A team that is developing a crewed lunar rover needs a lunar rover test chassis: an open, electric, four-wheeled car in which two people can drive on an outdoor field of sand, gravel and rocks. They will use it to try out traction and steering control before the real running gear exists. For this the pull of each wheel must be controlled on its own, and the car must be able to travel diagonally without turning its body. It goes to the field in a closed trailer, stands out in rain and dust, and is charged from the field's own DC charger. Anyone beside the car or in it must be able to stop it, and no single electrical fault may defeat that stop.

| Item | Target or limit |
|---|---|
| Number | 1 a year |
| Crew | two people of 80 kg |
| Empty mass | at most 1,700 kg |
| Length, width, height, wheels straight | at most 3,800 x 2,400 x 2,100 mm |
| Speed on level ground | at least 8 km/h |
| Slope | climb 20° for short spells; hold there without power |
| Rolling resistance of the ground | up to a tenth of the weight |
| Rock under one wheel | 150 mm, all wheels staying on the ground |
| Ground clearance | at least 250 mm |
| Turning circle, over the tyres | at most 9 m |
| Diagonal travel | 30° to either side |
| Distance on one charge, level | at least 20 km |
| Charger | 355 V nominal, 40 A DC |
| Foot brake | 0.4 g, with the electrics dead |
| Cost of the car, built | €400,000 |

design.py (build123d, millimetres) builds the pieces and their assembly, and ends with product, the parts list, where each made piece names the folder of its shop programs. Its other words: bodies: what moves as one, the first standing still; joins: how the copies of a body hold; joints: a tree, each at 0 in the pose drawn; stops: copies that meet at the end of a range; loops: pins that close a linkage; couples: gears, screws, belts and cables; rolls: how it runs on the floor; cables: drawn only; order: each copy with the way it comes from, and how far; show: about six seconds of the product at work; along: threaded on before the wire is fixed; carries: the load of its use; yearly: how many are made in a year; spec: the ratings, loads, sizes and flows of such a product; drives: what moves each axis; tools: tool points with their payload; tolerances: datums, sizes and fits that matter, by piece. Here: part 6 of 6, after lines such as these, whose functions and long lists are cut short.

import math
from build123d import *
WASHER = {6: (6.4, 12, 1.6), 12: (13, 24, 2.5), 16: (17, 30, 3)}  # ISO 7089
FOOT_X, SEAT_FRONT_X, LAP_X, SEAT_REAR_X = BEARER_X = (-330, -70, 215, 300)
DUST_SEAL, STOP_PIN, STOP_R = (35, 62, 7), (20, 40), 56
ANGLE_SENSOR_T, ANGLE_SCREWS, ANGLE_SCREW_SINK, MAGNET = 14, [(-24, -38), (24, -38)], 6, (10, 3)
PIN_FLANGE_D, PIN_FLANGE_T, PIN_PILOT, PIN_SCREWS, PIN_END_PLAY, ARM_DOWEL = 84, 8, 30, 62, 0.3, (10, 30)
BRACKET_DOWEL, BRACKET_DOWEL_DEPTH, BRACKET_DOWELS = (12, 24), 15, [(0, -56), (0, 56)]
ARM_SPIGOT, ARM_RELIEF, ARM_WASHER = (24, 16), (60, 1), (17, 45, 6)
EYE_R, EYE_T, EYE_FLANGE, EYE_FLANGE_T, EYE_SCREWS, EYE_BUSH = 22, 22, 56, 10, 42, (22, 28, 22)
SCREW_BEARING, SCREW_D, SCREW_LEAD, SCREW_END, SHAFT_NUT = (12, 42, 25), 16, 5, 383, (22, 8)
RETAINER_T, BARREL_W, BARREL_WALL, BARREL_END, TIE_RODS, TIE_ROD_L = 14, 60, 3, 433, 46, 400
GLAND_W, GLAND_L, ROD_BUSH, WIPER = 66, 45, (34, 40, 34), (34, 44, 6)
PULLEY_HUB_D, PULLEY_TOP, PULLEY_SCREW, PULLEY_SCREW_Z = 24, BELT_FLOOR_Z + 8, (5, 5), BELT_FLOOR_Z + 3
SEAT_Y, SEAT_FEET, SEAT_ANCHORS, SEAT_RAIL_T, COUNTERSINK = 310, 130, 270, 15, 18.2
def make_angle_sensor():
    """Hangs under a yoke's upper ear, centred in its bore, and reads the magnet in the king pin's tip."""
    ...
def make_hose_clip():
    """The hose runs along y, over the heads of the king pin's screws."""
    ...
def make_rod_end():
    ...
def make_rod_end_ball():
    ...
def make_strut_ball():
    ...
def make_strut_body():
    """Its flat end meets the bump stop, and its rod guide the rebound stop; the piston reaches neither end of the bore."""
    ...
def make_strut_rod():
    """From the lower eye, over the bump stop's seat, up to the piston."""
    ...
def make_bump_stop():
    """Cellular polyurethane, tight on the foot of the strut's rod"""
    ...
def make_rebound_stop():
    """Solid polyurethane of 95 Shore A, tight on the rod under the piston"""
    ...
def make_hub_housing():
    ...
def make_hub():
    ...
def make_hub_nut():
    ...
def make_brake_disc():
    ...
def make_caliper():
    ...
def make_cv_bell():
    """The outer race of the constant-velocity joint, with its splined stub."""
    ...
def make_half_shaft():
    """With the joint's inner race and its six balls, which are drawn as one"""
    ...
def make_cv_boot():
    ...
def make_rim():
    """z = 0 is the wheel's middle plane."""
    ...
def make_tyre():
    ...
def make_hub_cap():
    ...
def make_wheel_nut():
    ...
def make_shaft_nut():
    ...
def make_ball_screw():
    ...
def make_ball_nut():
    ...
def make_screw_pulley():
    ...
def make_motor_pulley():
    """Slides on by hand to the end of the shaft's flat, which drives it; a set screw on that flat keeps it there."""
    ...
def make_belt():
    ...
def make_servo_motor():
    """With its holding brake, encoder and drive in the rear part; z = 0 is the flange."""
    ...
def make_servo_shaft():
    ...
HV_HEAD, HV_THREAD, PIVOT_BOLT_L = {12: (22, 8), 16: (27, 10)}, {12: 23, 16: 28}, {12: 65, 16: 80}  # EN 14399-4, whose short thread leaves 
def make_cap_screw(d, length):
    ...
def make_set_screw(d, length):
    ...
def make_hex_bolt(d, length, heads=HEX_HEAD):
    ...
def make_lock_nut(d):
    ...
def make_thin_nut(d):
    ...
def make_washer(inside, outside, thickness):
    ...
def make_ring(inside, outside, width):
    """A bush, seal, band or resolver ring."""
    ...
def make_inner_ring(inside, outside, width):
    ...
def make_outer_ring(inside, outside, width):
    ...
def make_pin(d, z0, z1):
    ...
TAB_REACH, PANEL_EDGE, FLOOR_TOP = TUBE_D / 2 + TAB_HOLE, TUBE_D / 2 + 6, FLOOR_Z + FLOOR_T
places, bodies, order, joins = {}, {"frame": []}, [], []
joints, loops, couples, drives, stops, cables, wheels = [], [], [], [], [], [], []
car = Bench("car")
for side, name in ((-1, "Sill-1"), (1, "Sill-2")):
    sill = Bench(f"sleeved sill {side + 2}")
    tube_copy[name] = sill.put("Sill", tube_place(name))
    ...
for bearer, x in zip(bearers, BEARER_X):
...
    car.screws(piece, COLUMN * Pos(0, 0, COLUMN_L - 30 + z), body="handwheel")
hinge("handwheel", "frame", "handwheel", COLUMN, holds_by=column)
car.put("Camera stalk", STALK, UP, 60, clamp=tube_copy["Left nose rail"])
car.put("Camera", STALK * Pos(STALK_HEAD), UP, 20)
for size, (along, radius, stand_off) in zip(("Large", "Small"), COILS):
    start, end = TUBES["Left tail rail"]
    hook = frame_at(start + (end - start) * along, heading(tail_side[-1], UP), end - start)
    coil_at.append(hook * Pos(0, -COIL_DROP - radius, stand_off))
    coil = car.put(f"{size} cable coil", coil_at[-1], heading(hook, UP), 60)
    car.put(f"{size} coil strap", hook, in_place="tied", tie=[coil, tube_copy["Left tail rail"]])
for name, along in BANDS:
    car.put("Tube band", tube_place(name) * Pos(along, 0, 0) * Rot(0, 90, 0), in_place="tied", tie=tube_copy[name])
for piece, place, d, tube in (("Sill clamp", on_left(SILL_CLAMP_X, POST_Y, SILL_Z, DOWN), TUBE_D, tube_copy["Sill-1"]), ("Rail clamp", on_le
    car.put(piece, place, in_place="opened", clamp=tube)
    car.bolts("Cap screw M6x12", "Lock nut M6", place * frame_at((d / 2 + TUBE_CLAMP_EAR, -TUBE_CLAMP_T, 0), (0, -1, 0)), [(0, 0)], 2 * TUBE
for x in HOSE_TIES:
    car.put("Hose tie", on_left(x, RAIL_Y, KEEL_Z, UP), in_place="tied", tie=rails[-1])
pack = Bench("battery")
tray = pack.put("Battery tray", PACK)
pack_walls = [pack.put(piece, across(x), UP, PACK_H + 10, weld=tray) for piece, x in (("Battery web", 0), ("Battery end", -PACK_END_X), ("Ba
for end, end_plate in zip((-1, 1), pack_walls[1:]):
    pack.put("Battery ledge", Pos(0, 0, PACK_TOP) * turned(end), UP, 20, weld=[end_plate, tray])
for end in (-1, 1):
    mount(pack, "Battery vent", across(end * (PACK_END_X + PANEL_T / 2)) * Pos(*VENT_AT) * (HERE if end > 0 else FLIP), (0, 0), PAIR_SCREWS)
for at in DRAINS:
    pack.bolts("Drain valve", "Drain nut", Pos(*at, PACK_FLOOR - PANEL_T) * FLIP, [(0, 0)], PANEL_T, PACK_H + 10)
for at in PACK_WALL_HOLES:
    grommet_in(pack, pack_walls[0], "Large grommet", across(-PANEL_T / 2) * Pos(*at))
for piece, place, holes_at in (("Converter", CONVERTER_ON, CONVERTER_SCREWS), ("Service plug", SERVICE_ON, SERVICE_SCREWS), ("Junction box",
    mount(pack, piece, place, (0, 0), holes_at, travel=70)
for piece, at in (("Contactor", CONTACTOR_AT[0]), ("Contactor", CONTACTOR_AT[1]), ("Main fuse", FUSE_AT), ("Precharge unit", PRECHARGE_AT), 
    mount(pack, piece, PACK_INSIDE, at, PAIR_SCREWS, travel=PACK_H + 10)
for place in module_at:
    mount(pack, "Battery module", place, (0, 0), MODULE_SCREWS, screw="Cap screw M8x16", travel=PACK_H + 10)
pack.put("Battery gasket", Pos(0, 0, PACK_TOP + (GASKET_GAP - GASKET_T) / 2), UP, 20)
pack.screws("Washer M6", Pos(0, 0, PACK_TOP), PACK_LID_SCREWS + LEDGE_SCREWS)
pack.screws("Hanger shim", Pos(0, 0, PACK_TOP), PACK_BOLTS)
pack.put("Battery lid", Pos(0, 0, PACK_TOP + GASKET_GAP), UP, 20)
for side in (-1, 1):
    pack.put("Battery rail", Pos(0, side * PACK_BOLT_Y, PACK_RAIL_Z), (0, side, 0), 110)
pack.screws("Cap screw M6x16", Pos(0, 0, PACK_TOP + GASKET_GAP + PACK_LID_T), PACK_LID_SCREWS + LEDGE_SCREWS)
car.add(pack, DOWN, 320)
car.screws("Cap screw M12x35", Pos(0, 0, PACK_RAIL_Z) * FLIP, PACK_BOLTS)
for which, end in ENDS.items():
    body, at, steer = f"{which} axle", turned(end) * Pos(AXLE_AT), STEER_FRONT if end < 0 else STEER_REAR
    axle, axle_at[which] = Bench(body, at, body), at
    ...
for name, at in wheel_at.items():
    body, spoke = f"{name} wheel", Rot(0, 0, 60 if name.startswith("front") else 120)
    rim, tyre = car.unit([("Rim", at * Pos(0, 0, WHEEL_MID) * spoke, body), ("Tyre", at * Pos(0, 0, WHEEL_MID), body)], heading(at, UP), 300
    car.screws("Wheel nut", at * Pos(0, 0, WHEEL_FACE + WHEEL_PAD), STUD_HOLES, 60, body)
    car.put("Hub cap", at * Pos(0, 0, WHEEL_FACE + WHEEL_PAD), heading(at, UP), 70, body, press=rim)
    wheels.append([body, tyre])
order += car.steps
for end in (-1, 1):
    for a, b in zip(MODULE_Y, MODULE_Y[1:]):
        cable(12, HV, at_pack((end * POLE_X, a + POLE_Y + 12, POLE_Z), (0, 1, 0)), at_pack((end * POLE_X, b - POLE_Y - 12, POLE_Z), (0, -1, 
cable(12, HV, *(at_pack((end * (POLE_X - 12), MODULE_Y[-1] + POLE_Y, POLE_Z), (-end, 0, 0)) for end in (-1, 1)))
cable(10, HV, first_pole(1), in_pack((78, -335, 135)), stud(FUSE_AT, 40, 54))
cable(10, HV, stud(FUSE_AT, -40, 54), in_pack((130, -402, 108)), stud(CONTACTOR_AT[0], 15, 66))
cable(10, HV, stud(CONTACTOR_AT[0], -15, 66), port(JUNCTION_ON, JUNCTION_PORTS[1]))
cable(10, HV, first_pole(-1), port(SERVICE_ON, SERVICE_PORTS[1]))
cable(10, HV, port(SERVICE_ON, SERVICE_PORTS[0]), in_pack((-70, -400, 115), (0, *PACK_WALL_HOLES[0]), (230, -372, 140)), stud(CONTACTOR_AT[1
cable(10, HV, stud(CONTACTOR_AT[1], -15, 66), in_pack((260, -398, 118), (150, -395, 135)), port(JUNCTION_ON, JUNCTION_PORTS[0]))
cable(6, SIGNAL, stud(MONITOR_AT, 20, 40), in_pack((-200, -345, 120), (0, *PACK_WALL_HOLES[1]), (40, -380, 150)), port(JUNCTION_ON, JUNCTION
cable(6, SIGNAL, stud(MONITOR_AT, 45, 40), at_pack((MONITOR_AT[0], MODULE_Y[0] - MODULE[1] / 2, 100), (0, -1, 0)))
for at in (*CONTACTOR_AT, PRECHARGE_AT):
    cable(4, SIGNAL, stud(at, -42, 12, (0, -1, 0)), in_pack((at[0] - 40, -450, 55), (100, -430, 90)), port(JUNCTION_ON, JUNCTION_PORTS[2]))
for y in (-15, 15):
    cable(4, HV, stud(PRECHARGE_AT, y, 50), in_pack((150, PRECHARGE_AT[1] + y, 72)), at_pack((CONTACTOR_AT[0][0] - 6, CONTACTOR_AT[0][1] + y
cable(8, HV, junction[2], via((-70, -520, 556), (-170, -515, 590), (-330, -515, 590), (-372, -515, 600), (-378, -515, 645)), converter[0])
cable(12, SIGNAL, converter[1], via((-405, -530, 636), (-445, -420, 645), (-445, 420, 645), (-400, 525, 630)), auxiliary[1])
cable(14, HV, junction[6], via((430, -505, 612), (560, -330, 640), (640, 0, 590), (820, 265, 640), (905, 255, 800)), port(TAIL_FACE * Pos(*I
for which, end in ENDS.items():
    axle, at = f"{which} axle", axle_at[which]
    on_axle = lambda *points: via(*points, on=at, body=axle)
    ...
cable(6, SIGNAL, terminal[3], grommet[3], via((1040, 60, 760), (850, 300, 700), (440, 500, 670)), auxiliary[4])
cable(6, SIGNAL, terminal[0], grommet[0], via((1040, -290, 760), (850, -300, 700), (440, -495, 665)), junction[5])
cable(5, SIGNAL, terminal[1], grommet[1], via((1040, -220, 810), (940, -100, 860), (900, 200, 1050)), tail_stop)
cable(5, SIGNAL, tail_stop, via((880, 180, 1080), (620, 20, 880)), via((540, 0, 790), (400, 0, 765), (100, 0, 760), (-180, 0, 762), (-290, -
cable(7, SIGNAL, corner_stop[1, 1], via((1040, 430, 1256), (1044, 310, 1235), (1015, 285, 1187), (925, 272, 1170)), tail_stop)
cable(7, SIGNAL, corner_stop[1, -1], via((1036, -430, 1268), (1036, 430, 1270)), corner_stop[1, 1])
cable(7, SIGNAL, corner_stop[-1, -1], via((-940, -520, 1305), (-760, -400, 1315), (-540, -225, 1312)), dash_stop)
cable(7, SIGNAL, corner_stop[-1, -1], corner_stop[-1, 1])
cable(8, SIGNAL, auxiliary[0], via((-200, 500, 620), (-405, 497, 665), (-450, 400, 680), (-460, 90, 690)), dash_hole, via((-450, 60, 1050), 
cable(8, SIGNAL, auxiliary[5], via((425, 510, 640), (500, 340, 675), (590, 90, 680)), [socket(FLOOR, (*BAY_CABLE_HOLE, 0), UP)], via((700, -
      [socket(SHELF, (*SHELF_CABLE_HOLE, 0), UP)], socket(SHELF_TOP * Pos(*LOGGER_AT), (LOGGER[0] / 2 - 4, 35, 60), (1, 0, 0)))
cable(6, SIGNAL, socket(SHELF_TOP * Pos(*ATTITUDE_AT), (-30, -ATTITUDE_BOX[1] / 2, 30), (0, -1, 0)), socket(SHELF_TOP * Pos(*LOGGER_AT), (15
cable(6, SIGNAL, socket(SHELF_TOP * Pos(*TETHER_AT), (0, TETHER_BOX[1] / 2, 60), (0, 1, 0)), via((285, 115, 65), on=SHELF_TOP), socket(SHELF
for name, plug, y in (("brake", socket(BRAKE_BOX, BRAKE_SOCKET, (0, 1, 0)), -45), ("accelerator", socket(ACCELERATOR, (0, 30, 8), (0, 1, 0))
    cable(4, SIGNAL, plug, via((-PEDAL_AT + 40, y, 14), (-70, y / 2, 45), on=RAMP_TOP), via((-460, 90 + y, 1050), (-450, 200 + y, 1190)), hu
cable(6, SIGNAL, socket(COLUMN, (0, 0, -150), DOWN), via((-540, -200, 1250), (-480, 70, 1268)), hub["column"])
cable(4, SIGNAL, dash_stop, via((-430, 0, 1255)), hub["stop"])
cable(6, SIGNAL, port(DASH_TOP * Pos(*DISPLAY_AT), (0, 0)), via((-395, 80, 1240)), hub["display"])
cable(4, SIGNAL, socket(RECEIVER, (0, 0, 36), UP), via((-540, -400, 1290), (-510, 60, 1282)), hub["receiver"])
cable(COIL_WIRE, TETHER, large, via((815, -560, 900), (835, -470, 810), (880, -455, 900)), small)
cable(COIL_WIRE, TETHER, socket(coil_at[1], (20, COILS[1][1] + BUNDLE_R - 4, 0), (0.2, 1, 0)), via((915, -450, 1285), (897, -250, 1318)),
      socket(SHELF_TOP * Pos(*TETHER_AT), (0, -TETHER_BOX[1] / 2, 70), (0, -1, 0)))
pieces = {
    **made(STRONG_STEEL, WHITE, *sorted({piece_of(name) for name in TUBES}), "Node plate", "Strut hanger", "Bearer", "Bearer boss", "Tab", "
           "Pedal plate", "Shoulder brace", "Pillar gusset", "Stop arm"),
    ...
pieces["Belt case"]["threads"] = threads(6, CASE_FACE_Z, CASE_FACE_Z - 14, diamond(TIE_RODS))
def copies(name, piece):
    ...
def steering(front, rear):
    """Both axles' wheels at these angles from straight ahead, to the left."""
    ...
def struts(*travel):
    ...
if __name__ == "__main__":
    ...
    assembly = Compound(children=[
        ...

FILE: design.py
        *copies("Angle sensor", make_angle_sensor()),  # Angle sensor
        *copies("Cap screw M5x30", make_cap_screw(5, 30)),  # Cap screw M5x30
        *copies("Sensor magnet", make_pin(MAGNET[0], 0, MAGNET[1])),  # Sensor magnet
        *copies("Stop pin", make_pin(STOP_PIN[0], 0, STOP_PIN[1])),  # Stop pin
        *copies("Bracket dowel", make_pin(BRACKET_DOWEL[0], 0, BRACKET_DOWEL[1])),  # Bracket dowel
        *copies("CV bell", make_cv_bell()),  # CV bell
        *copies("Half shaft", make_half_shaft()),  # Half shaft
        *copies("CV boot", make_cv_boot()),  # CV boot
        *copies("Hub housing", make_hub_housing()),  # Hub housing
        *copies("Hub", make_hub()),  # Hub
        *copies("Cap screw M12x45", make_cap_screw(12, 45)),  # Cap screw M12x45
        *copies("Brake disc", make_brake_disc()),  # Brake disc
        *copies("Caliper", make_caliper()),  # Caliper
        *copies("Hub nut", make_hub_nut()),  # Hub nut
        *copies("Cap screw M10x25", make_cap_screw(10, 25)),  # Cap screw M10x25
        *copies("Arm dowel", make_pin(ARM_DOWEL[0], 0, ARM_DOWEL[1])),  # Arm dowel
        *copies("Cap screw M10x45", make_cap_screw(10, 45)),  # Cap screw M10x45
        *copies("Hose clip", make_hose_clip()),  # Hose clip
        *copies("Cap screw M10x16", make_cap_screw(10, 16)),  # Cap screw M10x16
        *copies("Screw bearing inner ring", make_inner_ring(*SCREW_BEARING)),  # Screw bearing inner ring
        *copies("Screw bearing outer ring", make_outer_ring(*SCREW_BEARING)),  # Screw bearing outer ring
        *copies("Ball screw", make_ball_screw()),  # Ball screw
        *copies("Ball nut", make_ball_nut()),  # Ball nut
        *copies("Screw pulley", make_screw_pulley()),  # Screw pulley
        *copies("Shaft nut", make_shaft_nut()),  # Shaft nut
        *copies("Servo motor", make_servo_motor()),  # Servo motor
        *copies("Servo shaft", make_servo_shaft()),  # Servo shaft
        *copies("Motor pulley", make_motor_pulley()),  # Motor pulley
        *copies("Set screw M5x5", make_set_screw(*PULLEY_SCREW)),  # Set screw M5x5
        *copies("Belt", make_belt()),  # Belt
        *copies("Eye bush", make_ring(*EYE_BUSH)),  # Eye bush
        *copies("Tie rod", make_pin(6, -TIE_ROD_L, 0)),  # Tie rod
        *copies("Rod bush", make_ring(*ROD_BUSH)),  # Rod bush
        *copies("Wiper", make_ring(*WIPER)),  # Wiper
        *copies("Rod end", make_rod_end()),  # Rod end
        *copies("Rod end ball", make_rod_end_ball()),  # Rod end ball
        *copies("Thin nut M20", make_thin_nut(20)),  # Thin nut M20
        *copies("Hexagon bolt M16x160", make_hex_bolt(16, 160)),  # Hexagon bolt M16x160
        *copies("Lock nut M16", make_lock_nut(16)),  # Lock nut M16
        *copies("Arm washer", make_washer(*ARM_WASHER)),  # Arm washer
        *copies("Washer M16", make_washer(*WASHER[16])),  # Washer M16
        *copies("Hexagon bolt M16x80", make_hex_bolt(16, 80, HV_HEAD)),  # Hexagon bolt M16x80
        *copies("Strut body", make_strut_body()),  # Strut body
        *copies("Strut rod", make_strut_rod()),  # Strut rod
        *copies("Strut ball", make_strut_ball()),  # Strut ball
        *copies("Rebound stop", make_rebound_stop()),  # Rebound stop
        *copies("Bump stop", make_bump_stop()),  # Bump stop
        *copies("Hexagon bolt M12x65", make_hex_bolt(12, 65, HV_HEAD)),  # Hexagon bolt M12x65
        *copies("Rim", make_rim()),  # Rim
        *copies("Tyre", make_tyre()),  # Tyre
        *copies("Wheel nut", make_wheel_nut()),  # Wheel nut
        *copies("Hub cap", make_hub_cap()),  # Hub cap
    ])

product = {
    "name": "Lunar rover test chassis",
    "yearly": 1,
    "pieces": pieces,
    "bodies": bodies,
    "joins": joins,
    "joints": joints,
    "stops": stops,
    "loops": loops,
    "couples": couples,
    "drives": drives,
    "rolls": {"along": [-1, 0, 0], "wheels": wheels},
    "tolerances": {"together": [["Knuckle", "Steering arm"]]},  # each pair is marked, and stays a pair
    "cables": cables,
    "order": order,
    "show": [
        {"move": steering(0, 0) | struts(0, 0, 0, 0) | {"handwheel": 90}, "seconds": 1},
        {"move": steering(0, 0) | struts(0, 0, 0, 0) | {"roll": 900, "accelerator": 10}, "seconds": 1.2},
        {"move": steering(0, 0) | struts(136, 68, 0, 0) | {"roll": 1500}, "seconds": 0.9},
        {"move": steering(0, 0) | struts(0, 0, 68, 136) | {"roll": 2100}, "seconds": 0.9},
        {"move": steering(0, 0) | struts(0, 0, 0, 0) | {"roll": 2600, "accelerator": 0, "brake pedal": 15}, "seconds": 0.8},
        {"move": steering(30, 30) | struts(0, 0, 0, 0) | {"handwheel": 180}, "seconds": 0.8},
        {"move": steering(30, -30) | struts(0, 0, 0, 0), "seconds": 1},
    ],
    "carries": [{"on": [f"Seat-{k}"], "newtons": 800} for k in (1, 2)],
    "tools": [{"on": f"Seat-{k + 1}", "at": [LAP_X, side * SEAT_Y, FLOOR_TOP + 250], "payload_kg": 80} for k, side in enumerate((-1, 1))],  # the crew
    "spec": {"grams": 1490000, "volts": 355, "size": [None, None, 1865]},
}
